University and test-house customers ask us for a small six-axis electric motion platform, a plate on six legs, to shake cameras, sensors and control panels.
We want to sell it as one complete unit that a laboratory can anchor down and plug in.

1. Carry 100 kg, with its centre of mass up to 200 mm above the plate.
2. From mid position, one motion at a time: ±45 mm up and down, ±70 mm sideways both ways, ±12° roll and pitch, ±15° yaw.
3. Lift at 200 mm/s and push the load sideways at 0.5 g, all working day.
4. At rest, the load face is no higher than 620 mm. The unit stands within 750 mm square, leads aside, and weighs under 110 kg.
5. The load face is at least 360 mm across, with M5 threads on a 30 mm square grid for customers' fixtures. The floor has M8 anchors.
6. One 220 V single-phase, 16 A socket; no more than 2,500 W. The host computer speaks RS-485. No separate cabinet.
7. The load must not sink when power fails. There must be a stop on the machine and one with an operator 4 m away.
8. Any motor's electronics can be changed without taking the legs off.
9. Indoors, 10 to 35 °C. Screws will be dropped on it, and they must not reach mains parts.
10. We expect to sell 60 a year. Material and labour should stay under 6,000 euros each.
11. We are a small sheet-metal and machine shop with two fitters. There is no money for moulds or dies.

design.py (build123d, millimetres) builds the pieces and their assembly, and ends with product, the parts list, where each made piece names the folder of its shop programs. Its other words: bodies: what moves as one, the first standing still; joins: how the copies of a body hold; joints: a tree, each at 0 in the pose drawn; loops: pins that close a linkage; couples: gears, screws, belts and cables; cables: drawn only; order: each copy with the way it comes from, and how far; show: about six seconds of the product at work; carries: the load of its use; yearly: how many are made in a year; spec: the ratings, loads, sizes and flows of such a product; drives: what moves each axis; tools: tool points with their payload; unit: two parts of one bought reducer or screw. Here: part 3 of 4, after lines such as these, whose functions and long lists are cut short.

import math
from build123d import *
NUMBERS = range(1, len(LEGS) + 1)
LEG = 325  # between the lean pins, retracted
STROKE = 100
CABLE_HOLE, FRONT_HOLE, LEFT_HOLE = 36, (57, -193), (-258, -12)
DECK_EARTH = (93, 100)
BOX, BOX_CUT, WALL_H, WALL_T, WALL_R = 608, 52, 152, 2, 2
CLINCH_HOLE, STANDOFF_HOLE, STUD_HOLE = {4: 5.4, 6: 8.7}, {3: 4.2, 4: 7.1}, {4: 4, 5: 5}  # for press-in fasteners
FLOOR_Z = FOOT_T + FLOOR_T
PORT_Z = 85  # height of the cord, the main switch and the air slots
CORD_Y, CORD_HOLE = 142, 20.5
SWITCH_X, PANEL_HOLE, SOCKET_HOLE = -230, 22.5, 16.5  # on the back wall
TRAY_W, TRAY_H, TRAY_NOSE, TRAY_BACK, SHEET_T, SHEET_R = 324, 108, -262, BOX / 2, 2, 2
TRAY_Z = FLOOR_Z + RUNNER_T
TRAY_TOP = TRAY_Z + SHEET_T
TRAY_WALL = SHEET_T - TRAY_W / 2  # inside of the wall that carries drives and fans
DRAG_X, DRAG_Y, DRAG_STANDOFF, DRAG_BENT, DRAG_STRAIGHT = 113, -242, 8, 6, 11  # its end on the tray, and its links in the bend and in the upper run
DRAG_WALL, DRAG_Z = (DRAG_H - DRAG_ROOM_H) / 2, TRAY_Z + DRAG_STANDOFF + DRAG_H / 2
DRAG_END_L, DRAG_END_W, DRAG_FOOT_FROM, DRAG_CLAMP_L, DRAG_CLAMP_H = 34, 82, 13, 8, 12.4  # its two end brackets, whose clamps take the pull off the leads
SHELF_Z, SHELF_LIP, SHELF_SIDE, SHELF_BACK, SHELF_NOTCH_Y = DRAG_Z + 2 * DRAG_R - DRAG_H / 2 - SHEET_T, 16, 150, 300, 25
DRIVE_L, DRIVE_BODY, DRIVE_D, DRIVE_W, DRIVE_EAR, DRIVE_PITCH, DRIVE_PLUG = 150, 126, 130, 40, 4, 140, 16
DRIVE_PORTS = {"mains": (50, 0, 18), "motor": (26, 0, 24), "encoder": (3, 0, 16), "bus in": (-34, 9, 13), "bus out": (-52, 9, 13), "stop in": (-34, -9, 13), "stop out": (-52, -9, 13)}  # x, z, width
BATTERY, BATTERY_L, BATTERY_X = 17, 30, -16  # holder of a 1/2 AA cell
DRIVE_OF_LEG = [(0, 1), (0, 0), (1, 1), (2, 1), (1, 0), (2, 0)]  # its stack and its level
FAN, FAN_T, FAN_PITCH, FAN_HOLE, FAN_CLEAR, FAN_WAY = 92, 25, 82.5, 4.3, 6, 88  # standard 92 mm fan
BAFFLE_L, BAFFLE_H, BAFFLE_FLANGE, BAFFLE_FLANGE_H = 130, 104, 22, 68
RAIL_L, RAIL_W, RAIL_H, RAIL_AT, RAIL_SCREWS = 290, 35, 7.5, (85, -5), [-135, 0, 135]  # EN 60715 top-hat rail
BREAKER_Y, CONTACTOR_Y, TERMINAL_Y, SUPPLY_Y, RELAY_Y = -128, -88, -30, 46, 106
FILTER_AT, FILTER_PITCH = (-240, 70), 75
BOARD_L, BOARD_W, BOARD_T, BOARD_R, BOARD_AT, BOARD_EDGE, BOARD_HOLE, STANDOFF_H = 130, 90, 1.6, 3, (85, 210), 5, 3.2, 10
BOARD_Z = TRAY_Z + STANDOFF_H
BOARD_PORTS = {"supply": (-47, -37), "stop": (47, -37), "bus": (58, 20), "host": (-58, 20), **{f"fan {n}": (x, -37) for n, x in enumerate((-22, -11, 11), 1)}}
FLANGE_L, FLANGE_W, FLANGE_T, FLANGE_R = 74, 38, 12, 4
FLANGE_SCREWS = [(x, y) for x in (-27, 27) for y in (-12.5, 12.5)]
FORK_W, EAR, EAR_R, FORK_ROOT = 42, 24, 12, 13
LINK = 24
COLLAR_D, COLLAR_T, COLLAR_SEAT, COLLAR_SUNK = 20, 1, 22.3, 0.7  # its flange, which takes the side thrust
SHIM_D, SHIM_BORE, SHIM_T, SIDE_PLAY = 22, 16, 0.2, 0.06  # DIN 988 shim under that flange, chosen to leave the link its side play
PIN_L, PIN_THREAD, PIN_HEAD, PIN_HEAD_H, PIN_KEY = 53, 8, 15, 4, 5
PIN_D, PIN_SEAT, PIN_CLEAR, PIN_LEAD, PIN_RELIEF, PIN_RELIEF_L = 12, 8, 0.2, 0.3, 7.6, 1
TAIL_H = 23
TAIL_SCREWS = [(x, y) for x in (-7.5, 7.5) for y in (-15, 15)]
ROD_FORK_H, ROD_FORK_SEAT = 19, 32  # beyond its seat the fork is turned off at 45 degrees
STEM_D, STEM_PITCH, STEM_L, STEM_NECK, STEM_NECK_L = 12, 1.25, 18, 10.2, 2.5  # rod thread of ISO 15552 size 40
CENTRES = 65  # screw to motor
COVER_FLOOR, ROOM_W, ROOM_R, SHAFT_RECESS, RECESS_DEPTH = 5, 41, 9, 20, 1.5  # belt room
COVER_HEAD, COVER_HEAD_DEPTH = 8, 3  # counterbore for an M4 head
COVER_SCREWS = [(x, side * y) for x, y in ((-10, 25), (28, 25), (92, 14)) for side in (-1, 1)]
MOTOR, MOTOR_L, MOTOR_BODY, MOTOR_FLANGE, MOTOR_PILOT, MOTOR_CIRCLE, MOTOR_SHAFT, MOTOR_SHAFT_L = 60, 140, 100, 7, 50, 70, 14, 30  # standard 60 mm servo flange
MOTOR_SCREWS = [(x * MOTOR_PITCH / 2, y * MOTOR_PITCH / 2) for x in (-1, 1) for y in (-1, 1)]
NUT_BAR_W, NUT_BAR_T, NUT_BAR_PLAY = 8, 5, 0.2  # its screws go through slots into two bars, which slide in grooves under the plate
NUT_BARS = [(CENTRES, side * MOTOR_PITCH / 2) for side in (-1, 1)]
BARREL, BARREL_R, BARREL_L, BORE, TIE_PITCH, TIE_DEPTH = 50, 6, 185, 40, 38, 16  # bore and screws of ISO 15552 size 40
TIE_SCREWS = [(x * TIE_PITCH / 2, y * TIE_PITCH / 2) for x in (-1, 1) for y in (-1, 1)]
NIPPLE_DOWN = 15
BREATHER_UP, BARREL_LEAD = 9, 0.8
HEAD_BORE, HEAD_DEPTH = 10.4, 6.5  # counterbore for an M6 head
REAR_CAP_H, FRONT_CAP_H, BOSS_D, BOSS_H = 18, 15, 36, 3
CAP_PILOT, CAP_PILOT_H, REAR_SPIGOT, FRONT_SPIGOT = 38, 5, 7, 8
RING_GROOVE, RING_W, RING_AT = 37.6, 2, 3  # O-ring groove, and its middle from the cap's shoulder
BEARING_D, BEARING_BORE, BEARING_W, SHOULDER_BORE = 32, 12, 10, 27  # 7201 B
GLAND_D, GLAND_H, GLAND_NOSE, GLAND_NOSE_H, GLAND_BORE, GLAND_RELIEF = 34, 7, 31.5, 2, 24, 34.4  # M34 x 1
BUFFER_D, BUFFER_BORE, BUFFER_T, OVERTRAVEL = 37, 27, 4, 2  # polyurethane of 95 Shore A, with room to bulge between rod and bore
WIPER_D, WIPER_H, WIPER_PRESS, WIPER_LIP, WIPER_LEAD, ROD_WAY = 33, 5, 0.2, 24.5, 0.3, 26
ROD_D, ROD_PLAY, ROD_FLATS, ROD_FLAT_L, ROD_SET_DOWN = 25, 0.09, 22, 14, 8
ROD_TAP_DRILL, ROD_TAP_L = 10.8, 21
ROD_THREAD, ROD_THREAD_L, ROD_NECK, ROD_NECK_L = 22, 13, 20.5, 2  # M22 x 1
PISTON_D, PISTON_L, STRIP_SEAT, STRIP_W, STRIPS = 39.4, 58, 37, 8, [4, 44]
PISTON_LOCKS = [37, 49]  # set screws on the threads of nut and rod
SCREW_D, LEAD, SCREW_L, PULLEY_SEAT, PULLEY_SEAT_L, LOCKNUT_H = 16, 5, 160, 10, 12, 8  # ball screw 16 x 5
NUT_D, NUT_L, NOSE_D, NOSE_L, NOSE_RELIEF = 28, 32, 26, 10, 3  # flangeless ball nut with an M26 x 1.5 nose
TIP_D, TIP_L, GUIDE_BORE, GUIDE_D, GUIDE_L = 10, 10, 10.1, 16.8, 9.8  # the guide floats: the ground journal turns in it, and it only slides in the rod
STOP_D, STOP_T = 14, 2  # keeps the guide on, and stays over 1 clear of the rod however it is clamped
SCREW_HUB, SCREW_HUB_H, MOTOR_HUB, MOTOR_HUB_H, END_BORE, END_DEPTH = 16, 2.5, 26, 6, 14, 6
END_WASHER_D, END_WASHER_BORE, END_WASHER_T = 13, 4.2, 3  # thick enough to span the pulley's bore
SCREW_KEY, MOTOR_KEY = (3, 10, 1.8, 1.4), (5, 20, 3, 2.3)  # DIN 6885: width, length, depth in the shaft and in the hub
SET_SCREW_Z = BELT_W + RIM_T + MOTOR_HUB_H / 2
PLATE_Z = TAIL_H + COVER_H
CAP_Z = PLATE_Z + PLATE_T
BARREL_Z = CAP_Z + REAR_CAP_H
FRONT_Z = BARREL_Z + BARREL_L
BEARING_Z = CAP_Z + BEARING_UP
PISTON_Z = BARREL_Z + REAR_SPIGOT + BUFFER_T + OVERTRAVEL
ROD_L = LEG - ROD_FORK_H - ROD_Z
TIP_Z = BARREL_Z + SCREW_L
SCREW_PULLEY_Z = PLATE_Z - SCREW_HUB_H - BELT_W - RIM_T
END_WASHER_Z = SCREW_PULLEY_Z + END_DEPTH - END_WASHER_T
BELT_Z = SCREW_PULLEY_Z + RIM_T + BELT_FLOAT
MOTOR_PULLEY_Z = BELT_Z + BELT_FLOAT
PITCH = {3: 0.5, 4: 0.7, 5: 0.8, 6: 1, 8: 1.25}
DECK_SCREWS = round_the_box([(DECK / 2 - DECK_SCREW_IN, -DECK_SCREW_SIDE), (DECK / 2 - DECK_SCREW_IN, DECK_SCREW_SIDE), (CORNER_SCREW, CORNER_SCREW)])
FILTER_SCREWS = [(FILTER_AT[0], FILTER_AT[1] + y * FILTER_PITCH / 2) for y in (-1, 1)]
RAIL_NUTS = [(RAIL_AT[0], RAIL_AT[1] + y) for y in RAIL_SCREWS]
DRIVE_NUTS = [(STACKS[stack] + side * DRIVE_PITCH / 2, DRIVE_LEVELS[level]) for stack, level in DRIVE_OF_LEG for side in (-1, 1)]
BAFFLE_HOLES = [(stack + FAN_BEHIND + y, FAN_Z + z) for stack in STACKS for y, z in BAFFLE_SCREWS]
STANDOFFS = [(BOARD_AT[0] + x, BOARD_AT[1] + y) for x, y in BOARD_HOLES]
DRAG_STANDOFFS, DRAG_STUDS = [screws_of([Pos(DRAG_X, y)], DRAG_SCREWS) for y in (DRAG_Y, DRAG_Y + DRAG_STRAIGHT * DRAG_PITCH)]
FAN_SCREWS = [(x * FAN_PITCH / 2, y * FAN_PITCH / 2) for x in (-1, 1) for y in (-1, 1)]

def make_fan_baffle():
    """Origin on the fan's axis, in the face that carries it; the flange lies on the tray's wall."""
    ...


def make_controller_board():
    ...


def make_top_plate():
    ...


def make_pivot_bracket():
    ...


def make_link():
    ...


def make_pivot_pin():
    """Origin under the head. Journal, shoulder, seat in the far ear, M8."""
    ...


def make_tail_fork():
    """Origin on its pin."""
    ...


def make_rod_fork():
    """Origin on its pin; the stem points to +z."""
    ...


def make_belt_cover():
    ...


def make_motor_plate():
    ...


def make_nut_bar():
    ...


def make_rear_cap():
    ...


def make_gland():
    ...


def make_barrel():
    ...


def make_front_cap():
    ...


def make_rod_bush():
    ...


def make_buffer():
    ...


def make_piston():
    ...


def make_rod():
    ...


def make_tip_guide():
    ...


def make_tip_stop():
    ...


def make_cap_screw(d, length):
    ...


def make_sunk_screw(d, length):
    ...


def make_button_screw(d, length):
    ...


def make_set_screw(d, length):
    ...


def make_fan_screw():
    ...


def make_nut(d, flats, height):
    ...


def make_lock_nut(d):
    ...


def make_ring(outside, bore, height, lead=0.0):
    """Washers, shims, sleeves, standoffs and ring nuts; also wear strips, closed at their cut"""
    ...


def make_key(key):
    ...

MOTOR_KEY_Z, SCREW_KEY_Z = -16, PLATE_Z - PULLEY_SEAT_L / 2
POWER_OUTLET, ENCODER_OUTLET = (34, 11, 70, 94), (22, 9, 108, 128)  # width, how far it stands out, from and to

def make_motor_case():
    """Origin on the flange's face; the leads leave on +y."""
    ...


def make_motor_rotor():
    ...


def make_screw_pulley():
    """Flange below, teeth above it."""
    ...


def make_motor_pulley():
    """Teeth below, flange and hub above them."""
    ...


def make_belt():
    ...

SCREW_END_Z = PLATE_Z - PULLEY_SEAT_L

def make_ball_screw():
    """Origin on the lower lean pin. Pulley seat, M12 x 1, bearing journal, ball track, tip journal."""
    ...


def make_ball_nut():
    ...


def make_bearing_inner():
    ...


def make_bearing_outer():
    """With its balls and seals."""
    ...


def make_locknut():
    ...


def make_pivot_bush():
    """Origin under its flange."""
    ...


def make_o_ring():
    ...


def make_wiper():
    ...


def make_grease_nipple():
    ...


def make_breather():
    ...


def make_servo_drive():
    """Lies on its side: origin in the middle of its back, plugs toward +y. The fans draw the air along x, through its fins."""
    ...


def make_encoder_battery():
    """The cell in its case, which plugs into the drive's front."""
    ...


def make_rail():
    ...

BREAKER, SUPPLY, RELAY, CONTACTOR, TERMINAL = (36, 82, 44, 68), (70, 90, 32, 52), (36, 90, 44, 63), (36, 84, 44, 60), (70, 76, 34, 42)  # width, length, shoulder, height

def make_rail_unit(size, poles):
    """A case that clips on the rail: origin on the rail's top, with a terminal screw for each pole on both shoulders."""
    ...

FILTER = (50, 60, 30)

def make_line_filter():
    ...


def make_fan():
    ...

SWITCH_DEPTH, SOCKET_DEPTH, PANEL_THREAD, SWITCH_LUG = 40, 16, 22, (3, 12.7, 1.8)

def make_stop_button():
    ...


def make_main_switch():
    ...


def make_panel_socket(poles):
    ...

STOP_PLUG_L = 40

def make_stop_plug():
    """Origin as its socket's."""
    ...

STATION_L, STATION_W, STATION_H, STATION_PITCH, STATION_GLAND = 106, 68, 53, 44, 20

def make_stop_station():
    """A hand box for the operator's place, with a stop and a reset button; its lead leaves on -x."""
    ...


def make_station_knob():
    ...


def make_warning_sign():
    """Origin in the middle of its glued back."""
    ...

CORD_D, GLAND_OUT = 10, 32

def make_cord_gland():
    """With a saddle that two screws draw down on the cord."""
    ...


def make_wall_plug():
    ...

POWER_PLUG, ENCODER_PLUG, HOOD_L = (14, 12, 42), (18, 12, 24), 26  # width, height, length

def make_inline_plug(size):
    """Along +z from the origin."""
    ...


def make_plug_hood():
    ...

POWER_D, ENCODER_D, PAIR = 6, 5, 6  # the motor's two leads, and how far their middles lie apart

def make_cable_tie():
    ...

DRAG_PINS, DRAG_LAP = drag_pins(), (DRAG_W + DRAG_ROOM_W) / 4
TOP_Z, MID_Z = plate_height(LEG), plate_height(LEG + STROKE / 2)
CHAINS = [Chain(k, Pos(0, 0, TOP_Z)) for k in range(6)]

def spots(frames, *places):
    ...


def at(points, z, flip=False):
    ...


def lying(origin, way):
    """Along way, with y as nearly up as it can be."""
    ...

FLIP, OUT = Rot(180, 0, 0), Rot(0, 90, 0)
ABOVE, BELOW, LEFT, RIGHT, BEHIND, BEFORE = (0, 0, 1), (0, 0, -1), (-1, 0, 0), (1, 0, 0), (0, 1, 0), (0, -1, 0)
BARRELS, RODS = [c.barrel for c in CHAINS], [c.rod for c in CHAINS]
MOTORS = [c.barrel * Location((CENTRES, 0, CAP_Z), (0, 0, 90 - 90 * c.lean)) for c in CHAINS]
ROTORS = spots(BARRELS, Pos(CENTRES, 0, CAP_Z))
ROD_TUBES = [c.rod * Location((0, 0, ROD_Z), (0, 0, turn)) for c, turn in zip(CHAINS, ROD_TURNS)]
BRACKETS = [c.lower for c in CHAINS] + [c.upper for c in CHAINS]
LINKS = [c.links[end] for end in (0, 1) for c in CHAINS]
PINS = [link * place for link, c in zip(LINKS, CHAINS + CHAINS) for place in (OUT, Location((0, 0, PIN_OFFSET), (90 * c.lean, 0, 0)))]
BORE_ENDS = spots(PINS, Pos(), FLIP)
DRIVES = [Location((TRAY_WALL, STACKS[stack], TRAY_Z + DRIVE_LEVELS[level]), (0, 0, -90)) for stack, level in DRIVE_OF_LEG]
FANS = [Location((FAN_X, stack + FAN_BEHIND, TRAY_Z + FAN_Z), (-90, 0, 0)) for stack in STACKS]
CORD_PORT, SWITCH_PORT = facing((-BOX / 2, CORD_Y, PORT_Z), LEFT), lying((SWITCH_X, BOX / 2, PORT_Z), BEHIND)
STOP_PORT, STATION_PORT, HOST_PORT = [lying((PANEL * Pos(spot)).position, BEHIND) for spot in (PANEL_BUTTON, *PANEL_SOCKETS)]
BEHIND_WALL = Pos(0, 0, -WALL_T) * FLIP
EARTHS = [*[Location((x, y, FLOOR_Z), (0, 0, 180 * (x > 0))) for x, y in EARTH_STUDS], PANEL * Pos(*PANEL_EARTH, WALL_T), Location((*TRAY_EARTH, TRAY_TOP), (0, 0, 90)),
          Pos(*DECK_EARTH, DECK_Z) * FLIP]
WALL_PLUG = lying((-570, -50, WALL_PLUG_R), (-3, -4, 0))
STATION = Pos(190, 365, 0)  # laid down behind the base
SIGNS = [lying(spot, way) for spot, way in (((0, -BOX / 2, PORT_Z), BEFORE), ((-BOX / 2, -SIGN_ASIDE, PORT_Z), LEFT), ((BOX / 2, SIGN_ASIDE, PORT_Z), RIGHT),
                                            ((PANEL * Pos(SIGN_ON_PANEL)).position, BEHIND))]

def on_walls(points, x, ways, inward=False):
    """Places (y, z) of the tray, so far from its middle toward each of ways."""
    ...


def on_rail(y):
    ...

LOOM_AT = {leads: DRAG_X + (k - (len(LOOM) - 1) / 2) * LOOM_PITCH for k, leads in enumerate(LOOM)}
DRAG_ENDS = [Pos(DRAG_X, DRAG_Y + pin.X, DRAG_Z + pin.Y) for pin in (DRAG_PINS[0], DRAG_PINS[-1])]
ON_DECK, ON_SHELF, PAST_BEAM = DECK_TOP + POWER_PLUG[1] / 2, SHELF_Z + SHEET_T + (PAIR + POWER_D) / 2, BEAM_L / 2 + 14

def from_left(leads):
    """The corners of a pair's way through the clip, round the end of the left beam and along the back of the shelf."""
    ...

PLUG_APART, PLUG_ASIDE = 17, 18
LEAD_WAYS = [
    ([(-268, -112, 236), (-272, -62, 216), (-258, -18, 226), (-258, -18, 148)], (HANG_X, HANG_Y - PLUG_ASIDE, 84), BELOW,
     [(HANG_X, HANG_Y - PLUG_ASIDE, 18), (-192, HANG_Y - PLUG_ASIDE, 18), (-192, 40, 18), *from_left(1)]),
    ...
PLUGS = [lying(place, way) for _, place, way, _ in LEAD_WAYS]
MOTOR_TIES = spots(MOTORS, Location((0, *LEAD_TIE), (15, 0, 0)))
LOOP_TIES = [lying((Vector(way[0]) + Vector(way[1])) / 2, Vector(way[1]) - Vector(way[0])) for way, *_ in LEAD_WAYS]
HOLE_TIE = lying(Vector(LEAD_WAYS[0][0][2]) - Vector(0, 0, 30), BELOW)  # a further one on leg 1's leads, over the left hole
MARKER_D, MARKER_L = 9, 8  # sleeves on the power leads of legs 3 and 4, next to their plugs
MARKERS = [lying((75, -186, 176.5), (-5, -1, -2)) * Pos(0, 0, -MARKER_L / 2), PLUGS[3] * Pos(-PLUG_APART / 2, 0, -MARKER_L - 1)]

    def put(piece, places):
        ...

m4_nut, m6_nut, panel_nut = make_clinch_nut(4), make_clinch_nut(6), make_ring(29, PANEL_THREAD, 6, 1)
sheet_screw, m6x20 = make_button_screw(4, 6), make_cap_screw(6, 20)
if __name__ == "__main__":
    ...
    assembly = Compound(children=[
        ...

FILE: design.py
        *put(make_lock_nut(4), at(DRAG_STUDS, SHELF_Z + SHEET_T + DRAG_WALL)),  # Chain nut
        *put(m4_nut, on_walls(DRIVE_NUTS, TRAY_W / 2, [LEFT])),  # Drive nut
        *put(make_servo_drive(), DRIVES),  # Servo drive
        *put(make_encoder_battery(), spots(DRIVES, Pos(BATTERY_X, DRIVE_D))),  # Encoder battery
        *put(make_cap_screw(4, 8), spots(DRIVES, *[Location((x * DRIVE_PITCH / 2, DRIVE_EAR, 0), (-90, 0, 0)) for x in (-1, 1)])),  # Drive screw
        *put(make_fan_baffle(), FANS),  # Fan baffle
        *put(m4_nut, on_walls(BAFFLE_HOLES, -TRAY_WALL - SHEET_T, [LEFT], inward=True)),  # Baffle nut
        *put(sheet_screw, on_walls(BAFFLE_HOLES, TRAY_W / 2, [LEFT])),  # Baffle screw
        *put(make_fan(), FANS),  # Fan
        *put(make_fan_screw(), spots(FANS, *at(FAN_SCREWS, -SHEET_T, True))),  # Fan screw
        Location((*RAIL_AT, TRAY_TOP), (0, 0, 90)) * make_rail(),  # Rail-1
        *put(sheet_screw, at(RAIL_NUTS, TRAY_TOP + 1)),  # Rail screw
        on_rail(BREAKER_Y) * make_rail_unit(BREAKER, 2),  # Breaker-1
        on_rail(CONTACTOR_Y) * make_rail_unit(CONTACTOR, 4),  # Contactor-1
        on_rail(TERMINAL_Y) * make_rail_unit(TERMINAL, 9),  # Terminal block-1
        on_rail(SUPPLY_Y) * make_rail_unit(SUPPLY, 6),  # Power supply-1
        on_rail(RELAY_Y) * make_rail_unit(RELAY, 6),  # Safety relay-1
        *put(make_ring(STANDOFF_HOLE[3], 3, STANDOFF_H), at(STANDOFFS, TRAY_Z)),  # Standoff
        Pos(*BOARD_AT, BOARD_Z) * make_controller_board(),  # Controller board-1
        *put(make_cap_screw(3, 6), at(STANDOFFS, BOARD_Z + BOARD_T)),  # Board screw
        Pos(*FILTER_AT, FLOOR_Z) * make_line_filter(),  # Line filter-1
        *put(make_cap_screw(4, 6), at(FILTER_SCREWS, FLOOR_Z + 1)),  # Filter screw
        STOP_PORT * make_stop_button(),  # Stop button-1
        SWITCH_PORT * make_main_switch(),  # Main switch-1
        *put(panel_nut, spots([STOP_PORT, SWITCH_PORT], BEHIND_WALL)),  # Switch nut
        HOST_PORT * make_panel_socket(4),  # Host socket-1
        STATION_PORT * make_panel_socket(8),  # Stop socket-1
        *put(make_nut(16, 19, 3), spots([HOST_PORT, STATION_PORT], BEHIND_WALL)),  # Socket nut
        STATION_PORT * make_stop_plug(),  # Stop plug-1
        STATION * make_stop_station(),  # Stop station-1
        STATION * Pos(STATION_PITCH / 2, 0, STATION_H) * make_station_knob(),  # Station knob-1
        *put(make_warning_sign(), SIGNS),  # Warning sign
        lying(CORD_PORT.position, (-1, 0, 0)) * make_cord_gland(),  # Cord gland-1
        CORD_PORT * BEHIND_WALL * make_nut(20, 24, 4),  # Cord gland nut-1
        WALL_PLUG * make_wall_plug(),  # Mains plug-1
        *put(make_inline_plug(POWER_PLUG), spots(PLUGS, Pos(-PLUG_APART / 2, 0, 0))),  # Power plug
        *put(make_inline_plug(ENCODER_PLUG), spots(PLUGS, Pos(PLUG_APART / 2, 0, 0))),  # Encoder plug
        *put(make_plug_hood(), spots(PLUGS, Pos(PLUG_APART / 2, 0, 0))),  # Plug hood
        *put(make_cable_tie(), [*MOTOR_TIES, *LOOP_TIES, HOLE_TIE]),  # Cable tie
        *put(make_ring(MARKER_D, POWER_D + 1, MARKER_L, 0.5), MARKERS),  # Lead marker
        Pos(0, 0, TOP_Z) * make_top_plate(),  # Top plate-1
        *put(make_pivot_bracket(), BRACKETS),  # Pivot bracket
        *put(m6x20, spots(BRACKETS, *at(FLANGE_SCREWS, FLANGE_T))),  # Bracket screw
        *put(make_link(), LINKS),  # Link
        *put(make_ring(SHIM_D, SHIM_BORE, SHIM_T), spots(BORE_ENDS, Pos(0, 0, LINK / 2 - COLLAR_SUNK))),  # Shim
        *put(make_pivot_bush(), spots(BORE_ENDS, Pos(0, 0, LINK / 2 - COLLAR_SUNK + SHIM_T))),  # Pivot bush
        *put(make_pivot_pin(), spots(PINS, Pos(0, 0, FORK_W / 2 + PIN_CLEAR))),  # Pivot pin
        *put(make_lock_nut(PIN_THREAD), spots(PINS, FLIP * Pos(0, 0, FORK_W / 2))),  # Pin nut
        *put(make_tail_fork(), [c.barrel * Rot(0, 0, 90 + 90 * c.lean) for c in CHAINS]),  # Tail fork
        *put(make_sunk_screw(4, 12), spots(BARRELS, *at(TAIL_SCREWS, TAIL_H + COVER_FLOOR))),  # Fork screw
        *put(make_belt_cover(), spots(BARRELS, Pos(0, 0, TAIL_H))),  # Belt cover
        *put(make_cap_screw(4, 30), spots(BARRELS, *at(COVER_SCREWS, TAIL_H + COVER_HEAD_DEPTH, True))),  # Cover screw
        *put(make_motor_plate(), spots(BARRELS, Pos(0, 0, PLATE_Z))),  # Motor plate
        *put(make_cap_screw(6, 35), spots(BARRELS, *at(TIE_SCREWS, PLATE_Z + HEAD_DEPTH, True))),  # Rear cap screw

        *put(make_motor_case(), MOTORS),  # Motor case
        *put(make_motor_rotor(), ROTORS),  # Motor rotor
        *put(make_nut_bar(), spots(BARRELS, *at(NUT_BARS, PLATE_Z + NUT_BAR_PLAY))),  # Nut bar
        *put(make_cap_screw(5, 16), spots(ROTORS, *at(MOTOR_SCREWS, MOTOR_FLANGE))),  # Motor screw
        *put(make_key(MOTOR_KEY), spots(ROTORS, Pos(MOTOR_SHAFT / 2 - MOTOR_KEY[2], 0, MOTOR_KEY_Z))),  # Motor key
        *put(make_motor_pulley(), spots(BARRELS, Pos(CENTRES, 0, MOTOR_PULLEY_Z))),  # Motor pulley
        *put(make_set_screw(4, 6), spots(BARRELS, Location((CENTRES, -MOTOR_HUB / 2, MOTOR_PULLEY_Z + SET_SCREW_Z), (90, 0, 0)))),  # Pulley set screw
        *put(make_belt(), spots(BARRELS, Pos(0, 0, BELT_Z))),  # Belt
        *put(make_screw_pulley(), spots(BARRELS, Pos(0, 0, SCREW_PULLEY_Z))),  # Screw pulley
        *put(make_key(SCREW_KEY), spots(BARRELS, Pos(PULLEY_SEAT / 2 - SCREW_KEY[2], 0, SCREW_KEY_Z))),  # Screw key
        *put(make_ring(END_WASHER_D, END_WASHER_BORE, END_WASHER_T), spots(BARRELS, Pos(0, 0, END_WASHER_Z))),  # Pulley washer
        *put(make_button_screw(4, 10), spots(BARRELS, *at([(0, 0)], END_WASHER_Z, True))),  # Pulley screw
        *put(make_rear_cap(), spots(BARRELS, Pos(0, 0, CAP_Z))),  # Rear cap
        *put(make_bearing_outer(), spots(BARRELS, Pos(0, 0, BEARING_Z), Pos(0, 0, BEARING_Z + BEARING_W))),  # Bearing outer ring
        *put(make_bearing_inner(), spots(BARRELS, Pos(0, 0, BEARING_Z), Pos(0, 0, BEARING_Z + BEARING_W))),  # Bearing inner ring
        *put(make_gland(), spots(BARRELS, Pos(0, 0, BARREL_Z))),  # Gland
        *put(make_locknut(), spots(BARRELS, Pos(0, 0, BEARING_Z - LOCKNUT_H))),  # Locknut
        *put(make_ball_screw(), BARRELS),  # Ball screw
        *put(make_tip_guide(), spots(BARRELS, Pos(0, 0, TIP_Z))),  # Tip guide
        *put(make_tip_stop(), spots(BARRELS, Pos(0, 0, TIP_Z + TIP_L))),  # Tip stop
        *put(make_button_screw(5, 12), spots(BARRELS, Pos(0, 0, TIP_Z + TIP_L + STOP_T))),  # Tip screw
        *put(make_buffer(), spots(BARRELS, Pos(0, 0, BARREL_Z + REAR_SPIGOT), Pos(0, 0, FRONT_Z - FRONT_SPIGOT - BUFFER_T))),  # Buffer
        *put(make_o_ring(), spots(BARRELS, Pos(0, 0, BARREL_Z + RING_AT), Pos(0, 0, FRONT_Z - RING_AT))),  # O-ring
        *put(make_barrel(), spots(BARRELS, Pos(0, 0, BARREL_Z))),  # Barrel
        *put(make_grease_nipple(), spots(BARRELS, Pos(BARREL / 2, 0, FRONT_Z - NIPPLE_DOWN) * OUT)),  # Grease nipple
        *put(make_breather(), spots(BARRELS, Pos(BARREL / 2, 0, BARREL_Z + BREATHER_UP) * OUT)),  # Breather
        *put(make_front_cap(), spots(BARRELS, Pos(0, 0, FRONT_Z))),  # Front cap
        *put(m6x20, spots(BARRELS, *at(TIE_SCREWS, FRONT_Z + FRONT_CAP_H - HEAD_DEPTH))),  # Front cap screw
        *put(make_rod_bush(), spots(BARRELS, Pos(0, 0, FRONT_Z - FRONT_SPIGOT))),  # Rod bush
        *put(make_wiper(), spots(BARRELS, Pos(0, 0, FRONT_Z + FRONT_CAP_H + BOSS_H - WIPER_H))),  # Wiper
        *put(make_ball_nut(), spots(RODS, Pos(0, 0, PISTON_Z))),  # Ball nut
        *put(make_piston(), spots(RODS, Pos(0, 0, PISTON_Z))),  # Piston
        *put(make_set_screw(4, 6), spots(RODS, *[Location((-d / 2 - 6, 0, PISTON_Z + z), (0, -90, 0)) for d, z in zip((NOSE_D, ROD_THREAD), PISTON_LOCKS)])),  # Piston set screw
        *put(make_ring(BORE - 0.1, STRIP_SEAT, STRIP_W - 0.1), spots(RODS, *[Pos(0, 0, PISTON_Z + z + 0.05) for z in STRIPS])),  # Wear strip
        *put(make_rod(), ROD_TUBES),  # Rod
        *put(make_set_screw(5, 5), spots(ROD_TUBES, Pos(ROD_FLATS / 2, 0, ROD_L - ROD_SET_DOWN) * OUT)),  # Rod set screw
        *put(make_rod_fork(), [c.rod * Location((0, 0, LEG), (180, 0, 90 + 90 * c.lean)) for c in CHAINS]),  # Rod fork
    ])


# ================================================================ cables
LANES, LANE_Z = [34, 22, 22, 34, 22, 34], [61, 79]  # in the tray each motor's leads run so far before the drives' plugs, and at the height for their drive's level
DAISY_CHAIN = [6, 4, 3, 5, 2, 1]
# Behind the chain the pairs cross to those lanes. Those for the upper drives rise first, and cross at these heights; the others stay low, and cross at these places.
RISE_Y, CROSS_Z, CROSS_Y = -184, {1: 94, 3: 76, 4: 84}, {2: -174, 5: -167, 6: -160, "supply": -153}


def xyz(vector):
    return [round(v, 5) for v in Vector(vector)]


def point(place, x=0, y=0, z=0):
    return (place * Pos(x, y, z)).position


def cable(d, corners, finish="black rubber", bend=None):
    """Runs through the corners, rounded."""
    corners = [Vector(corner) for corner in corners]
    runs = [b - a for a, b in zip(corners, corners[1:])]
    through = [(corners[0], runs[0])]
    for k, (before, after) in enumerate(zip(runs, runs[1:])):
        room = min(before.length / (2 if k else 1), after.length / (2 if k < len(runs) - 2 else 1))
        back = min(room, max(d, (bend or 4 * d) * math.tan(math.radians(before.get_angle(after) / 2))))
        for spot, way in ((corners[k + 1] - before.normalized() * back, before), (corners[k + 1] + after.normalized() * back, after)):
            if (spot - through[-1][0]).length > d and (spot - corners[-1]).length > d:
                through.append((spot, way))
    through.append((corners[-1], runs[-1]))
    return {"d": d, "finish": finish, "through": [["frame", xyz(spot), xyz(way.normalized())] for spot, way in through]}


def beside(corners, across):
    """The corners of a lead that keeps beside the line through these, and starts across from it."""
    corners = [Vector(corner) for corner in corners]
    shifted = [corners[0] + across]
    for first, corner, last in zip(corners, corners[1:], corners[2:]):
        before = (corner - first).normalized()
        mitre = before + (last - corner).normalized()
        across -= before * across.dot(mitre) / before.dot(mitre)
        shifted.append(corner + across)
    return shifted + [corners[-1] + across]


def loom(leads):
    """The corners of a pair's way through the drag chain, from behind its end on the shelf to its end on the tray."""
    x, fixed = LOOM_AT[leads], DRAG_ENDS[1].position
    return [(x, fixed.Y + DRAG_END_L + 32, ON_SHELF), (x, fixed.Y + DRAG_END_L + 7, fixed.Z), *[(x, DRAG_Y + pin.X, DRAG_Z + pin.Y) for pin in DRAG_PINS[DRAG_BENT::-1]]]


def stacked(before, leads, after):
    """The corners of the two leads of a pair, which lie one above the other where they enter the chain: the lower one, and the upper one."""
    first, *chain = loom(leads)
    return [beside([first, *reversed(before)], Vector(0, 0, z))[:0:-1] + beside([first, *chain, *after], Vector(0, 0, z)) for z in (-PAIR / 2, PAIR / 2)]


def in_tray(k):
    """The corners of a motor's pair from the chain to its drive's lane."""
    stack, level = DRIVE_OF_LEG[k]
    x, lane = LOOM_AT[k + 1], drive_port(k, "motor", LANES[k])[0]
    if level:
        way = [(x, RISE_Y, DRAG_Z), (x, RISE_Y, CROSS_Z[k + 1]), (lane.X if stack else x - 60, RISE_Y, CROSS_Z[k + 1])]
    else:
        way = [(x, CROSS_Y[k + 1], DRAG_Z), (lane.X + 44, CROSS_Y[k + 1], DRAG_Z), *[(lane.X, CROSS_Y[k + 1], LANE_Z[0])] * (stack > 0)]
    return way + [(lane.X, BREAKER_Y + 8, LANE_Z[level])] * (stack > 0)


def drive_port(k, port, lane):
    """The corner in the lane, so far before a drive's plug, and the plug."""
    x, z, _ = DRIVE_PORTS[port]
    return [point(DRIVES[k], x, DRIVE_D + DRIVE_PLUG + y, z) for y in (lane, 0)]


def board_port(port, z):
    """The corner at height z over a plug of the board, and the plug."""
    x, y = BOARD_PORTS[port]
    return [Vector(BOARD_AT[0] + x, BOARD_AT[1] + y, height) for height in (z, BOARD_Z + BOARD_T)]


def terminal(y, size, side, z, lane=20):
    """A rail unit's terminal on that side, and the corner in the lane before it."""
    return [Vector(RAIL_AT[0] + side * (size[1] / 2 + x), y, z) for x in (0, lane)]


def motor_leads(k):
    """Power with brake, and encoder: from the motor to its inline plugs, and from those to its drive."""
    loop, _, _, inside = LEAD_WAYS[k]
    motor, tie, plug, across = MOTORS[k], MOTOR_TIES[k], PLUGS[k], LOOP_TIES[k].x_axis.direction
    to_plug = math.copysign(1, across.dot(plug.x_axis.direction))
    to_tie = math.copysign(1, across.dot(tie.x_axis.direction))
    power, encoder = sorted(stacked([point(plug, z=POWER_PLUG[2]), *inside], k + 1, in_tray(k)), key=lambda way: way[0].dot(plug.x_axis.direction))
    stack, level = DRIVE_OF_LEG[k]
    on_top = math.copysign(1, encoder[-1].Z - power[-1].Z)
    leads = []
    for d, side, inner, port, start, end in ((POWER_D, -1, power, "motor", 0, POWER_PLUG[2]), (ENCODER_D, 1, encoder, "encoder", -HOOD_L, ENCODER_PLUG[2])):
        aside, x = across * side * to_plug * PAIR / 2, side * to_plug * to_tie * PAIR / 2
        if port == "motor":
            outlet = [point(motor, x, MOTOR / 2 + POWER_OUTLET[1] - 3, POWER_OUTLET[2])]
        else:
            outlet = [point(motor, x, MOTOR / 2 + ENCODER_OUTLET[1], ENCODER_OUTLET[2] + 6), point(motor, x, MOTOR / 2 + 20, POWER_OUTLET[3] + 6)]
        outlet += [point(tie, x, 0, 14), point(tie, x, 0, -34)]
        mouth = [point(plug, side * PLUG_APART / 2, 0, z) for z in (start - 10, start, end)]
        above = Vector(0, 0, side * PAIR / 2)  # on the shelf one lies on the other
        lead = cable(d, outlet + [Vector(corner) + aside + above * (corner[2] == ON_SHELF) for corner in loop] + mouth[:2], bend=80)
        for spot in lead["through"]:
            if (tie.inverse() * Pos(spot[1])).position.Z > -20:
                spot[0] = f"barrel {k + 1}"
        corner, socket = drive_port(k, port, LANES[k] + side * PAIR / 2)
        twist = [(corner.X - side * PAIR / 2, BREAKER_Y + 38, LANE_Z[level] + side * on_top * PAIR / 2), (corner.X, corner.Y - 44, LANE_Z[level])]  # brings the power lead next to the drives
        leads += [lead, cable(d, [mouth[2], *inner[1:], *twist * (stack > 0), corner, socket])]
    return leads


def supply_cables():
    switch, stop = [point(port, z=-SWITCH_DEPTH) for port in (SWITCH_PORT, STOP_PORT)]
    host, station = [point(port, z=-SOCKET_DEPTH) for port in (HOST_PORT, STATION_PORT)]
    cord_lug, loom_lug, floor_lug, panel_lug, tray_lug, deck_lug = [[point(lug, x, 0, 3) for x in (18, 30)] for lug in EARTHS]
    filter_x, filter_z, filter_end = FILTER_AT[0] + 14, FLOOR_Z + 20, FILTER[1] / 2 + 10
    earth, grey, red, yellow = "#9ab82a rubber", "grey rubber", "red rubber", "yellow rubber"
    live, bond = stacked(from_left("supply"), "supply", [(LOOM_AT["supply"], CROSS_Y["supply"], DRAG_Z), (70, CROSS_Y["supply"], DRAG_Z)])
    breaker = terminal(BREAKER_Y + 11, BREAKER, -1, live[-1].Z, 18)[::-1]
    cables = [
        # mains: cord to switch, filter and breaker; from there to the supply, and through the contactor to the terminal block
        cable(CORD_D, [WALL_PLUG.position, point(WALL_PLUG, z=-60) - Vector(0, 0, 12), (-456, 84, 6), (-368, CORD_Y - 2, PORT_Z - 8), (-346, CORD_Y, PORT_Z), (SWITCH_X, CORD_Y, PORT_Z), switch], bend=90),
        cable(7, [switch - Vector(0, 0, 8), (filter_x, 225, PORT_Z - 12), (filter_x, 150, filter_z), (filter_x, FILTER_AT[1] + filter_end, filter_z)]),
        cable(6, [(filter_x, FILTER_AT[1] - filter_end, filter_z), (filter_x, 10, filter_z), (filter_x, 10, live[0].Z), *live[:-1], (breaker[0].X, live[-1].Y, live[-1].Z), *breaker]),
        cable(5, terminal(BREAKER_Y - 9, BREAKER, 1, 58, 24) + terminal(SUPPLY_Y - 20, SUPPLY, 1, 48)[::-1]),
        cable(6, terminal(BREAKER_Y, BREAKER, 1, 36) + terminal(CONTACTOR_Y, CONTACTOR, 1, 36)[::-1]),
        cable(6, terminal(CONTACTOR_Y - 8, CONTACTOR, -1, 23) + terminal(TERMINAL_Y - 26, TERMINAL, -1, 23, 24)[::-1]),
        # earth of cord, terminal block, deck, panel and tray
        cable(3.5, [*cord_lug, cord_lug[1] + Vector(0, 0, 40), switch - Vector(8, 30, 8), switch - Vector(8, 0, 0)], earth),
        cable(3.5, [*loom_lug, (loom_lug[1].X, loom_lug[1].Y, 40), (-242, 180, 110), *bond[2:], (14, CROSS_Y["supply"], 22), *terminal(TERMINAL_Y + 28, TERMINAL, -1, 22, 33)[::-1]], earth),
        cable(3.5, [deck_lug[0], (152, DECK_EARTH[1], deck_lug[0].Z), (152, 150, ON_SHELF - 4), (152, PAST_BEAM, ON_SHELF - 4), (232, PAST_BEAM, ON_SHELF - 4),
                    (232, 200, 100), floor_lug[1] + Vector(0, 0, 40), *floor_lug[::-1]], earth),
        cable(3.5, [*panel_lug, (panel_lug[1].X, 150, panel_lug[1].Z), *terminal(TERMINAL_Y + 28, TERMINAL, 1, 30, 17)[::-1]], earth),
        cable(3.5, [tray_lug[0], *terminal(TERMINAL_Y + 18, TERMINAL, 1, 22, 21)[::-1]], earth),
        # 24 V to board and relay; from the relay to the contactor's coil and mirror contact, and to the board's stop plug
        cable(4, terminal(SUPPLY_Y + 24, SUPPLY, -1, 50, 13) + [(27, 130, 50)] + board_port("supply", 50), red),
        cable(4, terminal(SUPPLY_Y + 20, SUPPLY, 1, 36, 14) + terminal(RELAY_Y - 10, RELAY, 1, 36, 14)[::-1], red),
        cable(4, terminal(RELAY_Y - 10, RELAY, 1, 62, 14) + terminal(CONTACTOR_Y + 8, CONTACTOR, 1, 62, 17)[::-1], red),
        cable(4, terminal(RELAY_Y + 12, RELAY, 1, 42, 16) + board_port("stop", 56), red),
        cable(5, [stop, stop - Vector(0, 60, 0), (152, 165, 72), *terminal(RELAY_Y + 6, RELAY, 1, 62, 22)[::-1]], yellow),
        cable(5, [station, station - Vector(0, 90, 0), (152, 150, 84), *terminal(RELAY_Y - 2, RELAY, 1, 54, 22)[::-1]], yellow),
        cable(5, [point(STATION_PORT, z=STOP_PLUG_L), point(STATION_PORT, z=STOP_PLUG_L + 20), *[point(STATION, -STATION_L / 2 - STATION_GLAND - x, 0, STATION_H / 2) for x in (50, 0)]], yellow),
        # host
        cable(5, [host, *board_port("host", host.Z)], grey),
    ]
    for n, fan in enumerate(FANS, 1):
        over = board_port(f"fan {n}", fan.position.Z)
        frame, lane = [point(fan, x, 0, FAN_T / 2) for x in (FAN / 2, 94 + 4 * n)]
        way = [frame, lane, *[(lane.X, over[0].Y - 30 + 8 * n, lane.Z)] * (lane.Y < over[0].Y), *over]
        cables += [cable(1.6, beside(way, Vector(0, aside, 0)), colour) for aside, colour in ((-1, red), (1, "black rubber"))]
    for k, (stack, level) in enumerate(DRIVE_OF_LEG):
        start, end = terminal(TERMINAL_Y - 14 + 14 * stack, TERMINAL, -1, 34 + 16 * level, 18), drive_port(k, "mains", 20)
        rise = [(start[1].X, start[1].Y, end[0].Z)] * level + [end[0] + Vector(0, 42, 14 if level else -14)] * (stack == 0)
        cables.append(cable(6, start + rise + (end[1:] if stack == 1 else end)))
    for line, colour, source in (("bus", grey, board_port("bus", 60)[::-1]), ("stop", yellow, terminal(RELAY_Y, RELAY, -1, 35, 41))):
        for n in DAISY_CHAIN:
            cables.append(cable(4, source + drive_port(n - 1, f"{line} in", 13), colour))
            source = drive_port(n - 1, f"{line} out", 13)[::-1]
    return cables


# ================================================================ bodies, joints and order of assembly
def copies(name, count, group=1):
    """The copies of a piece that belong to one leg or joint, if each has count."""
    return [f"{name}-{(group - 1) * count + k + 1}" for k in range(count)]


def gather(group, counts):
    return [copy for name, count in counts.items() for copy in copies(name, count, group)]


def pin_set(joint, k):
    """Pin and nut of a joint's swing (0) or lean (1) axis."""
    return [f"Pivot pin-{2 * joint - 1 + k}", f"Pin nut-{2 * joint - 1 + k}"]


def leg_bodies(n):
    link = {"Link": 1, "Shim": 4, "Pivot bush": 4}
    return {
        f"lower link {n}": gather(n, link),
        f"barrel {n}": pin_set(n, 1) + gather(n, {
            "Barrel": 1, "Tail fork": 1, "Fork screw": 4, "Belt cover": 1, "Cover screw": 6, "Motor plate": 1, "Rear cap screw": 4, "Motor case": 1, "Nut bar": 2, "Motor screw": 4, "Belt": 1,
            "Rear cap": 1, "Bearing outer ring": 2, "Gland": 1, "Buffer": 2, "O-ring": 2, "Grease nipple": 1, "Breather": 1, "Front cap": 1, "Front cap screw": 4, "Rod bush": 1,
            "Wiper": 1, "Cable tie": 1}),
        f"rotor {n}": gather(n, {"Motor rotor": 1, "Motor key": 1, "Motor pulley": 1, "Pulley set screw": 1}),
        f"ball screw {n}": gather(n, {"Ball screw": 1, "Bearing inner ring": 2, "Locknut": 1, "Screw pulley": 1, "Screw key": 1, "Pulley washer": 1, "Pulley screw": 1,
                                      "Tip guide": 1, "Tip stop": 1, "Tip screw": 1}),
        f"rod {n}": pin_set(n + 6, 1) + gather(n, {"Rod": 1, "Ball nut": 1, "Piston": 1, "Piston set screw": 2, "Wear strip": 2, "Rod set screw": 1, "Rod fork": 1}),
        f"upper link {n}": gather(n + 6, link),
    }


def joint(name, kind, on, moves, place, axis, span=None, **more):
    return {"name": name, "type": kind, "on": on, "moves": moves, "at": xyz(place), "axis": xyz(axis), **({"range": span} if span else {}), **more}


def leg_joints(n, c):
    """The passive joints have no stops, and the rod is free to spin; their ranges are the angles that the six strokes can give them"""
    barrel = f"barrel {n}"
    held = {f"leg {other}.slide": 0 for other in NUMBERS if other != n}
    return [
        joint(f"swing {n}", "hinge", "frame", f"lower link {n}", c.foot, c.foot_pin, [-35, 35]),
        joint(f"lean {n}", "hinge", f"lower link {n}", barrel, c.tail, c.tail_pin, [-25, 30]),
        joint(f"leg {n}", "turn-slide", barrel, f"rod {n}", point(c.barrel, z=FRONT_Z), c.way, {"slide": [0, STROKE], "turn": [-50, 50]}, after=held),
        joint(f"screw {n}", "hinge", barrel, f"ball screw {n}", point(c.barrel, z=BEARING_Z + BEARING_W), c.way),
        joint(f"motor {n}", "hinge", barrel, f"rotor {n}", point(c.barrel, CENTRES, 0, CAP_Z), c.way),
        joint(f"upper lean {n}", "hinge", f"rod {n}", f"upper link {n}", c.eye, c.eye_pin, [-45, 50]),
    ]


def step(what, way=None, travel=0):
    what = [what] if isinstance(what, str) else what
    return {"put": what, **({"from": xyz(way), "travel": travel} if way is not None else {})}


def moved_in(what, *path):
    """path: the moves from its place outward."""
    return {"put": what, "path": [xyz(move) for move in path]}


def group(name, steps):
    return {"group": name, "steps": steps}


def pin_steps(joint, k):
    way = PINS[2 * joint - 2 + k].z_axis.direction
    pin, nut = pin_set(joint, k)
    return [step(pin, way, PIN_L + 2), step(nut, -way, 14)]


def link_group(joint):
    ends = [place.z_axis.direction for place in BORE_ENDS[4 * joint - 4:4 * joint]]
    return group(f"link {joint}", [step(f"Link-{joint}"), *[step(copy, way, 14) for name in ("Shim", "Pivot bush") for copy, way in zip(copies(name, 4, joint), ends)]])


def leg_steps(n, c):
    up, down, out, side = c.way, -c.way, c.barrel.x_axis.direction, c.barrel.y_axis.direction
    buffers, rings, motor_screws = copies("Buffer", 2, n), copies("O-ring", 2, n), copies("Motor screw", 4, n)
    return [
        group(f"front cap {n}", [step(f"Front cap-{n}"), step(f"Rod bush-{n}", down, 20), step(buffers[1], down, 10), {"put": rings[1:], "in_place": "opened"}, step(f"Wiper-{n}", up, 10)]),
        group(f"motor {n}", [step([f"Motor case-{n}", f"Motor rotor-{n}"]), step(f"Motor key-{n}", out, 30), step(f"Motor pulley-{n}", down, 30), step(f"Pulley set screw-{n}", -side, 25)]),
        group(f"cover {n}", [step(f"Belt cover-{n}"), step(f"Tail fork-{n}", down, 10), step(copies("Fork screw", 4, n), up, 35)]),
        link_group(n), link_group(n + 6),
        group(f"leg {n}", [
            step(f"Rear cap-{n}"),
            *[step([outer, inner], up, 30) for outer, inner in zip(copies("Bearing outer ring", 2, n), copies("Bearing inner ring", 2, n))],
            step(f"Gland-{n}", up, 12), step(buffers[0], up, 10), {"put": rings[:1], "in_place": "opened"},
            step([f"Ball screw-{n}", f"Ball nut-{n}"], up, 60), step(f"Locknut-{n}", down, 30),
            step(f"Piston-{n}", up, 165),
            step(f"Tip guide-{n}", up, 15), step(f"Tip stop-{n}", up, 10), step(f"Tip screw-{n}", up, 15),
            step(f"Rod-{n}", up, 125), step(copies("Piston set screw", 2, n), -c.rod.x_axis.direction, 14), {"put": copies("Wear strip", 2, n), "in_place": "wound"},
            step(f"Barrel-{n}", up, 235), step(f"@front cap {n}", up, 60), step(copies("Front cap screw", 4, n), up, 60),
            step([f"Grease nipple-{n}", f"Breather-{n}"], out, 10),
            step(f"Motor plate-{n}", down, 30), step(copies("Rear cap screw", 4, n), down, 60),
            step(f"@motor {n}", up, 260), step(copies("Nut bar", 2, n), down, 30), step(motor_screws[::3], up, 160),
            step(f"Screw key-{n}", out, 10), step(f"Belt-{n}", down, 25), step(f"Screw pulley-{n}", down, 25), step(f"Pulley washer-{n}", down, 12), step(f"Pulley screw-{n}", down, 20),
            step(f"@cover {n}", down, 25), step(copies("Cover screw", 6, n), down, 70), step(motor_screws[1:3], up, 160),
            step(f"Rod fork-{n}", up, 22), step(f"Rod set screw-{n}", ROD_TUBES[n - 1].x_axis.direction, 12),
            step(f"@link {n}", down, 30), *pin_steps(n, 1), step(f"@link {n + 6}", up, 30), *pin_steps(n + 6, 1)]),
        step(f"@leg {n}", c.foot_link, 60), *pin_steps(n, 0),
    ]


RIM_NUTS = {skirt: [f"Rim nut-{k}" for k, (_, y) in enumerate(DECK_SCREWS, 1) if y * side > 0] for skirt, side in (("Front skirt", -1), ("Back skirt", 1))}
RAIL_UNITS = ["Safety relay-1", "Power supply-1", "Terminal block-1", "Contactor-1", "Breaker-1"]
TRAY_NUTS = copies("Tray nut", 11)
INTO_TRAY = [(10, 0, 0), (0, 0, 120)]
SHELF_TILT = 7  # the shelf goes in back first, under the corner plate, and is then swung level


def stack_steps(stack):
    n, drives = stack + 1, [DRIVE_OF_LEG.index((stack, level)) + 1 for level in (0, 1)]
    return [*[s for k in drives for s in (moved_in([f"Servo drive-{k}", f"Encoder battery-{k}"], *INTO_TRAY), step(copies("Drive screw", 2, k), RIGHT, 160))],
            group(f"fan {n}", [step(f"Fan baffle-{n}"), step(copies("Baffle nut", 2, n), RIGHT, BAFFLE_L), step(f"Fan-{n}", BEHIND, 30), step(copies("Fan screw", 4, n), BEFORE, 16)]),
            moved_in([f"@fan {n}"], *INTO_TRAY), step(copies("Baffle screw", 2, n), LEFT, 10)]


def plug_steps(n):
    """The plugs of a leg are mated above the deck; those that lie under it then go down through their hole."""
    power, encoder = [f"Power plug-{n}"], [f"Encoder plug-{n}", f"Plug hood-{n}"]
    if LEAD_WAYS[n - 1][2] != BELOW:
        return [step(encoder, ABOVE, 45), step(power, ABOVE, 45)]
    steps = []
    for plug, x in ((encoder, PLUG_APART / 2), (power, -PLUG_APART / 2)):
        aside = Vector(*LEFT_HOLE, PLUGS[n - 1].position.Z) - point(PLUGS[n - 1], x)
        steps.append(moved_in(plug, *[aside] * (aside.length > 0.01), (0, 0, 130)))
    return steps


# The box is welded upside down on a table, so that rim, beams and packers lie in one plane.
# All screws and threads of the legs and joints are set with medium threadlocker, and each pin's nut is tightened to 15 N m against the pin's shoulder.
# Forks and flanges are gauged before the bushes are pressed in, and the shims are chosen in steps of 0.05, to leave each link 0.03 to 0.08 of side play.
# A motor hangs on two loose screws, pushed inward, while its belt goes on. With the cover shut it is pulled outward with 200 N, and all four are tightened;
# a belt that has run in is tensioned again in the same way, with the leg in its place.
# Until the plate is pinned, each leg leans in the V of a stand that is set on the deck's middle hole; the upper links stay where they are turned, by the friction of their bushes.
ORDER = [
    group("front wall", [step("Front skirt-1"), step(RIM_NUTS["Front skirt"], BELOW, WALL_H)]),
    group("back wall", [step("Back skirt-1"), step(RIM_NUTS["Back skirt"], BELOW, WALL_H), step(copies("Panel nut", 4), BEFORE, BOX / 2)]),
    step("Floor-1"), step(copies("Foot nut", 12), ABOVE, 10), step(copies("Filter nut", 2), BELOW, 10), step(copies("Earth stud", 3), BELOW, 20), step(copies("Runner", 2), ABOVE, 30),
    step(copies("Post", 4), ABOVE, 20), step(copies("Beam", 2), ABOVE, 20), step([*copies("Corner plate", 2), "Side plate-1"], ABOVE, 20), step(copies("Packer", 5), ABOVE, 10),
    step("@front wall", BEFORE, 320), step("@back wall", BEHIND, 320),
    step(copies("Foot", 4), BELOW, 10), step(copies("Foot screw", 12), BELOW, 20), step(copies("Guide screw", 2), ABOVE, 155),
    step(copies("Earth lug", 3), ABOVE, 150), step(copies("Earth nut", 3), ABOVE, 150), step("Line filter-1", ABOVE, 150), step(copies("Filter screw", 2), ABOVE, 150),
    step("Cord gland-1", LEFT, 15), step("Cord gland nut-1", RIGHT, 45), step("Main switch-1", BEHIND, 45), step("Switch nut-2", BEFORE, 45),
    group("shelf", [step("Cable shelf-1"), step(copies("Chain stud", 4), BELOW, 14), step("Chain bracket-2", ABOVE, 15), step(copies("Chain nut", 4), ABOVE, 25)]),
    {**moved_in(["@shelf"], Vector(0, -SHELF_SIDE, 0).rotate(Axis.X, -SHELF_TILT), (0, 0, 80)), "turn": {"at": [0, SHELF_SIDE, SHELF_Z], "axis": [1, 0, 0], "angle": -SHELF_TILT}},
    step(copies("Shelf screw", 4), RIGHT, 12), step(copies("Hanger sleeve", 2), LEFT, 10), step(copies("Hanger screw", 2), LEFT, 14), {"put": copies("Shelf tie", 2), "in_place": "tied"},
    step("Lead clip-1", LEFT, 10), step("Clip screw-1", LEFT, 12),
    group("panel", [step("Back panel-1"), step("Earth stud-4", BEHIND, 20), step("Earth lug-4", BEFORE, 20), step("Earth nut-4", BEFORE, 20),
                    step("Host socket-1", BEHIND, 20), step(["Stop socket-1", "Stop plug-1"], BEHIND, 20), step(copies("Socket nut", 2), BEFORE, 20),
                    step("Stop button-1", BEHIND, 45), step("Switch nut-1", BEFORE, 45)]),
    group("tray", [step("Tray-1"), step(TRAY_NUTS[:3], BELOW, 10), step(TRAY_NUTS[3:7], BEFORE, TRAY_BACK - TRAY_NOSE), moved_in(TRAY_NUTS[7:9], *INTO_TRAY),
                   moved_in(TRAY_NUTS[9:], (-10, 0, 0), INTO_TRAY[1]), step(copies("Drive nut", 12), LEFT, 10), step(copies("Standoff", 6) + copies("Chain standoff", 4), BELOW, 14),
                   step("Drawer stop nut-1", RIGHT, 10), step("Earth stud-5", BELOW, 20), step("Earth lug-5", ABOVE, 115), step("Earth nut-5", ABOVE, 115),
                   *[s for stack in range(3) for s in stack_steps(stack)],
                   step("Rail-1", ABOVE, 115), step(copies("Rail screw", 3), ABOVE, 115), *[step(unit, BEFORE, 400) for unit in RAIL_UNITS],
                   step("Chain bracket-1", ABOVE, 100), step(copies("Chain screw", 4), ABOVE, 100),
                   moved_in(["Controller board-1"], (0, 0, 120)), step(copies("Board screw", 6), ABOVE, 110), step("Tray bar-1", BEFORE, 20),
                   step("Tray bar screw-1", LEFT, 14), step("Tray bar screw-2", RIGHT, 14), step("@panel", BEHIND, 45), step(copies("Tray screw", 4), BEHIND, 12),
                   step("Tray lid-1", ABOVE, 25), step(copies("Lid screw", 2), LEFT, 10), step(copies("Lid screw", 2, 2), RIGHT, 10)]),
    step("@tray", BEHIND, 580), step(copies("Panel screw", 4), BEHIND, 12), moved_in(["Drawer stop screw-1"], (-22, 0, 0), (0, -24, 0), (0, 0, 80)), {"put": ["Drag chain-1"], "in_place": "wound"},
    group("deck", [step("Deck-1"), step([*copies("Grommet", 2), "Slot grommet-1"], ABOVE, 10), step("Earth screw-1", ABOVE, 20), step("Earth lug-6", BELOW, 15), step("Earth nut-6", BELOW, 15)]),
    step("@deck", ABOVE, 20), step(copies("Frame screw", 10), ABOVE, 20), step(copies("Deck screw", 12), ABOVE, 20),
    step(copies("Pivot bracket", 6), ABOVE, 10), step(copies("Bracket screw", 24), ABOVE, 50),
    *[s for n, c in enumerate(CHAINS, 1) for s in leg_steps(n, c)],
    group("plate", [step("Top plate-1"), step(copies("Pivot bracket", 6, 2), BELOW, 10), step(copies("Bracket screw", 24, 2), BELOW, 50)]),
    step("@plate", ABOVE, 50), *[s for joint_number in range(7, 13) for s in pin_steps(joint_number, 0)],
    *[s for n in NUMBERS for s in plug_steps(n)],
    *[step(f"Warning sign-{n}", sign.z_axis.direction, 10) for n, sign in enumerate(SIGNS, 1)],
    {"put": copies("Cable tie", 13) + copies("Lead marker", 2), "in_place": "tied"}, step("Mains plug-1", ABOVE, 20), step(["Stop station-1", "Station knob-1"], ABOVE, 20),
]


# ================================================================ pieces
def thread(male, d, pitch, start, end):
    return {"male": male, "d": d, "pitch": pitch, "from": [0, 0, start], "to": [0, 0, end]}


def made(name, material, finish, *threads):
    return {name: {"folder": name.lower().replace(" ", "_"), "material": material, "finish": finish, **({"threads": list(threads)} if threads else {})}}


def bought(name, what, finish, material=None, grams=None, threads=(), **more):
    return {name: {"bought": what, "finish": finish, **more, **{key: value for key, value in (("material", material), ("grams", grams), ("threads", list(threads))) if value}}}


S235, DC01, C45, FREE_CUTTING, ALUMINIUM = "mild steel S235", "steel DC01", "steel C45", "free-cutting steel 11SMnPb30", "aluminium 6061-T6"
WHITE, BLACK, BLACKENED, ANODISED = "#f1f1f4 paint", "#1c1c1f paint", "blackened steel", "#1c1c1f anodised"
SERVO = "AC servo motor 400 W 220 V, 60 mm flange, 1.27 N m, 3000 rpm, 24 V brake, 17-bit multi-turn absolute encoder"
BALL_SCREW = "ball screw 16 x 5 C7, ends machined, with flangeless preloaded nut, wiper at its lower end only"
THRUST_BEARING = "angular contact ball bearing 7201 B 2RS 12 x 32 x 10, 40 degrees, for preloaded pairs"
ENCODER_PAIR = "encoder plug and socket, 9 poles, keyed, with hood"
DRIVE = "AC servo drive 400 W 220 V, 2.8 A, 8.4 A peak, CANopen, two-channel STO, 24 V brake output with varistor, with braking resistor, plugs and 3.6 V encoder battery"
STOP_PAIR = "panel socket and plug GX16, 8 poles, keyed"
STOP_STATION = "hand box with latching emergency stop button, two break contacts, reset button and cord grip"

PULLEY = "timing pulley HTD 20-5M-15, one flange, bored {} H7 with keyway"
PIECES = {
    **made("Floor", S235, WHITE), **made("Front skirt", S235, WHITE), **made("Back skirt", S235, WHITE), **made("Post", S235, WHITE), **made("Beam", S235, WHITE),
    **made("Corner plate", S235, WHITE), **made("Side plate", S235, WHITE), **made("Packer", S235, WHITE), **made("Runner", S235, WHITE), **made("Back panel", DC01, WHITE),
    **made("Foot", S235, "#3a3a3c paint"), **made("Deck", S235, BLACK), **made("Tray", DC01, BLACK), **made("Tray lid", DC01, BLACK), **made("Fan baffle", DC01, BLACK),
    **made("Tray bar", FREE_CUTTING, BLACKENED), **made("Cable shelf", "aluminium 5052-H32", BLACK), **made("Controller board", "FR4", "green plastic"),
    **made("Top plate", ALUMINIUM, WHITE), **made("Pivot bracket", C45, BLACKENED), **made("Link", C45, BLACKENED),
    **made("Pivot pin", "case-hardening steel 16MnCr5", BLACKENED), **made("Tail fork", C45, BLACKENED),
    **made("Rod fork", C45, BLACKENED, thread(True, STEM_D, STEM_PITCH, ROD_FORK_H + STEM_NECK_L, ROD_FORK_H + STEM_L)),
    **made("Belt cover", ALUMINIUM, ANODISED), **made("Motor plate", ALUMINIUM, ANODISED), **made("Front cap", ALUMINIUM, ANODISED),
    **made("Rear cap", ALUMINIUM, ANODISED, thread(False, GLAND_D, 1, REAR_CAP_H + REAR_SPIGOT, REAR_CAP_H + GLAND_NOSE_H)),
    **made("Gland", FREE_CUTTING, BLACKENED, thread(True, GLAND_D, 1, GLAND_NOSE_H, GLAND_H)), **made("Barrel", "aluminium 6063-T6", "aluminium"),
    **made("Piston", ALUMINIUM, "aluminium", thread(False, ROD_THREAD, 1, PISTON_L, NUT_L + NOSE_L + NOSE_RELIEF)),
    **made("Rod", C45, "chrome", thread(True, ROD_THREAD, 1, 0, ROD_THREAD_L - ROD_NECK_L), thread(False, STEM_D, STEM_PITCH, ROD_L, ROD_L - ROD_TAP_L)),
    **made("Rod bush", "phosphor bronze", "bronze"), **made("Tip guide", "acetal (POM)", "white plastic"), **made("Tip stop", FREE_CUTTING, BLACKENED),
    **made("Buffer", "rubber PU", "black rubber"), **made("Nut bar", S235, BLACKENED),
    **bought("Screw pulley", PULLEY.format(PULLEY_SEAT), "aluminium", "aluminium", 28),
    **bought("Motor pulley", PULLEY.format(MOTOR_SHAFT), "aluminium", "aluminium", 28,
             [{"male": False, "d": 4, "pitch": PITCH[4], "from": [0, -MOTOR_HUB / 2, SET_SCREW_Z], "to": [0, -MOTOR_SHAFT / 2, SET_SCREW_Z]}]),
    **bought("Motor case", SERVO, "#1a1a1c paint", "aluminium", 1350), **bought("Motor rotor", SERVO, "steel", "steel", 400),
    **bought("Ball screw", BALL_SCREW, "steel", "steel", 270, [thread(True, BEARING_BORE, 1, PLATE_Z, BEARING_Z + 1.5), thread(False, 4, PITCH[4], SCREW_END_Z, SCREW_END_Z + 12),
                                                               thread(False, 5, PITCH[5], TIP_Z + TIP_L, TIP_Z + TIP_L - 13)]),
    **bought("Ball nut", BALL_SCREW, "steel", "steel", 125, [thread(True, NOSE_D, 1.5, NUT_L + NOSE_L, NUT_L)]),
    **bought("Bearing outer ring", THRUST_BEARING, "steel", "steel", 24), **bought("Bearing inner ring", THRUST_BEARING, "steel", "steel", 12),
    **bought("Locknut", "bearing locknut M12 x 1, self-locking", BLACKENED, "steel", 9, [thread(False, BEARING_BORE, 1, 0, LOCKNUT_H)]),
    **bought("Belt", "toothed belt HTD 230-5M-15", "black rubber", "rubber", 13),
    **bought("Motor key", "parallel key DIN 6885 A 5 x 5 x 20", "steel", "steel"), **bought("Screw key", "parallel key DIN 6885 A 3 x 3 x 10", "steel", "steel"),
    **bought("Pulley washer", "hardened shaft end washer 13 x 4.2 x 3", BLACKENED, "steel"),
    **bought("Pivot bush", "flanged plain bush ISO 3547 12 x 14 x 12, steel-backed, PTFE-lined", "zinc steel", "steel", 5),
    **bought("Shim", "shim ring DIN 988 16 x 22 x 0.2, thickness chosen at assembly", "steel", "steel"),
    **bought("Wear strip", "PTFE guide strip 8 x 1.5 from the roll, step-cut for a 40 bore", "#6b5a3a plastic", "PTFE", 4, flexible=True),
    **bought("Wiper", "steel-cased press-in rod wiper 25 x 33 x 5/6.5, polyurethane lip", "black rubber", "TPU", 3), **bought("O-ring", "ORING 37.5x1.5", "black rubber", "rubber NBR"),
    **bought("Grease nipple", "grease nipple DIN 71412 A M6", "brass", "brass", 3, [thread(True, 6, PITCH[6], 0, -4.5)]),
    **bought("Breather", "breather filter M5, sintered plastic", "black plastic", "HDPE", 1, [thread(True, 5, PITCH[5], 0, -4)]),
    **bought("Servo drive", DRIVE, "#26262a plastic", "PC-ABS V0", 800), **bought("Encoder battery", DRIVE, "grey plastic", "PC-ABS V0", 14),
    **bought("Rail", "top-hat rail EN 60715 35 x 7.5", "zinc steel", "steel", 95),
    **bought("Breaker", "circuit breaker 2 poles C16 230 V, rail clip", "light grey plastic", "PA6-GF30 V0", 220),
    **bought("Power supply", "power supply 230 V to 24 V 4 A 100 W, rail clip", "dark grey plastic", "PC V0", 270),
    **bought("Safety relay", "two-channel safety relay 24 V with monitored reset and feedback loop, 4 contacts 6 A, rail clip", "yellow plastic", "PA6-GF30 V0", 190),
    **bought("Contactor", "contactor 3 poles 25 A 230 V with mirror contact, coil 24 V, rail clip", "light grey plastic", "PA6-GF30 V0", 230),
    **bought("Terminal block", "distribution terminal block L, N, PE 40 A, rail clip", "grey plastic", "PA6-GF30 V0", 170),
    **bought("Line filter", "line filter 250 V 16 A with shrouded terminals", "zinc steel", "steel", 250),
    **bought("Fan", "axial fan 92 x 25, 24 V 3 W, 85 m3/h", "black plastic", "PBT-GF30 V0", 100),
    **bought("Stop button", "emergency stop button 22 mm with key lug, latching, two break contacts", "red plastic", "PA6-GF30 V0", 50, [thread(True, PANEL_THREAD, 1, 0, -14)]),
    **bought("Main switch", "rotary main switch 22 mm with key lug, 2 poles, 250 V 20 A", "black plastic", "PA6-GF30 V0", 50, [thread(True, PANEL_THREAD, 1, 0, -14)]),
    **bought("Switch nut", "ring nut M22 x 1", "black plastic", "PA6-GF30", 3, [thread(False, PANEL_THREAD, 1, 0, 6)]),
    **bought("Host socket", "panel socket GX16, 4 poles, keyed", "chrome", "brass", 12, [thread(True, 16, 1, 0, -11)]),
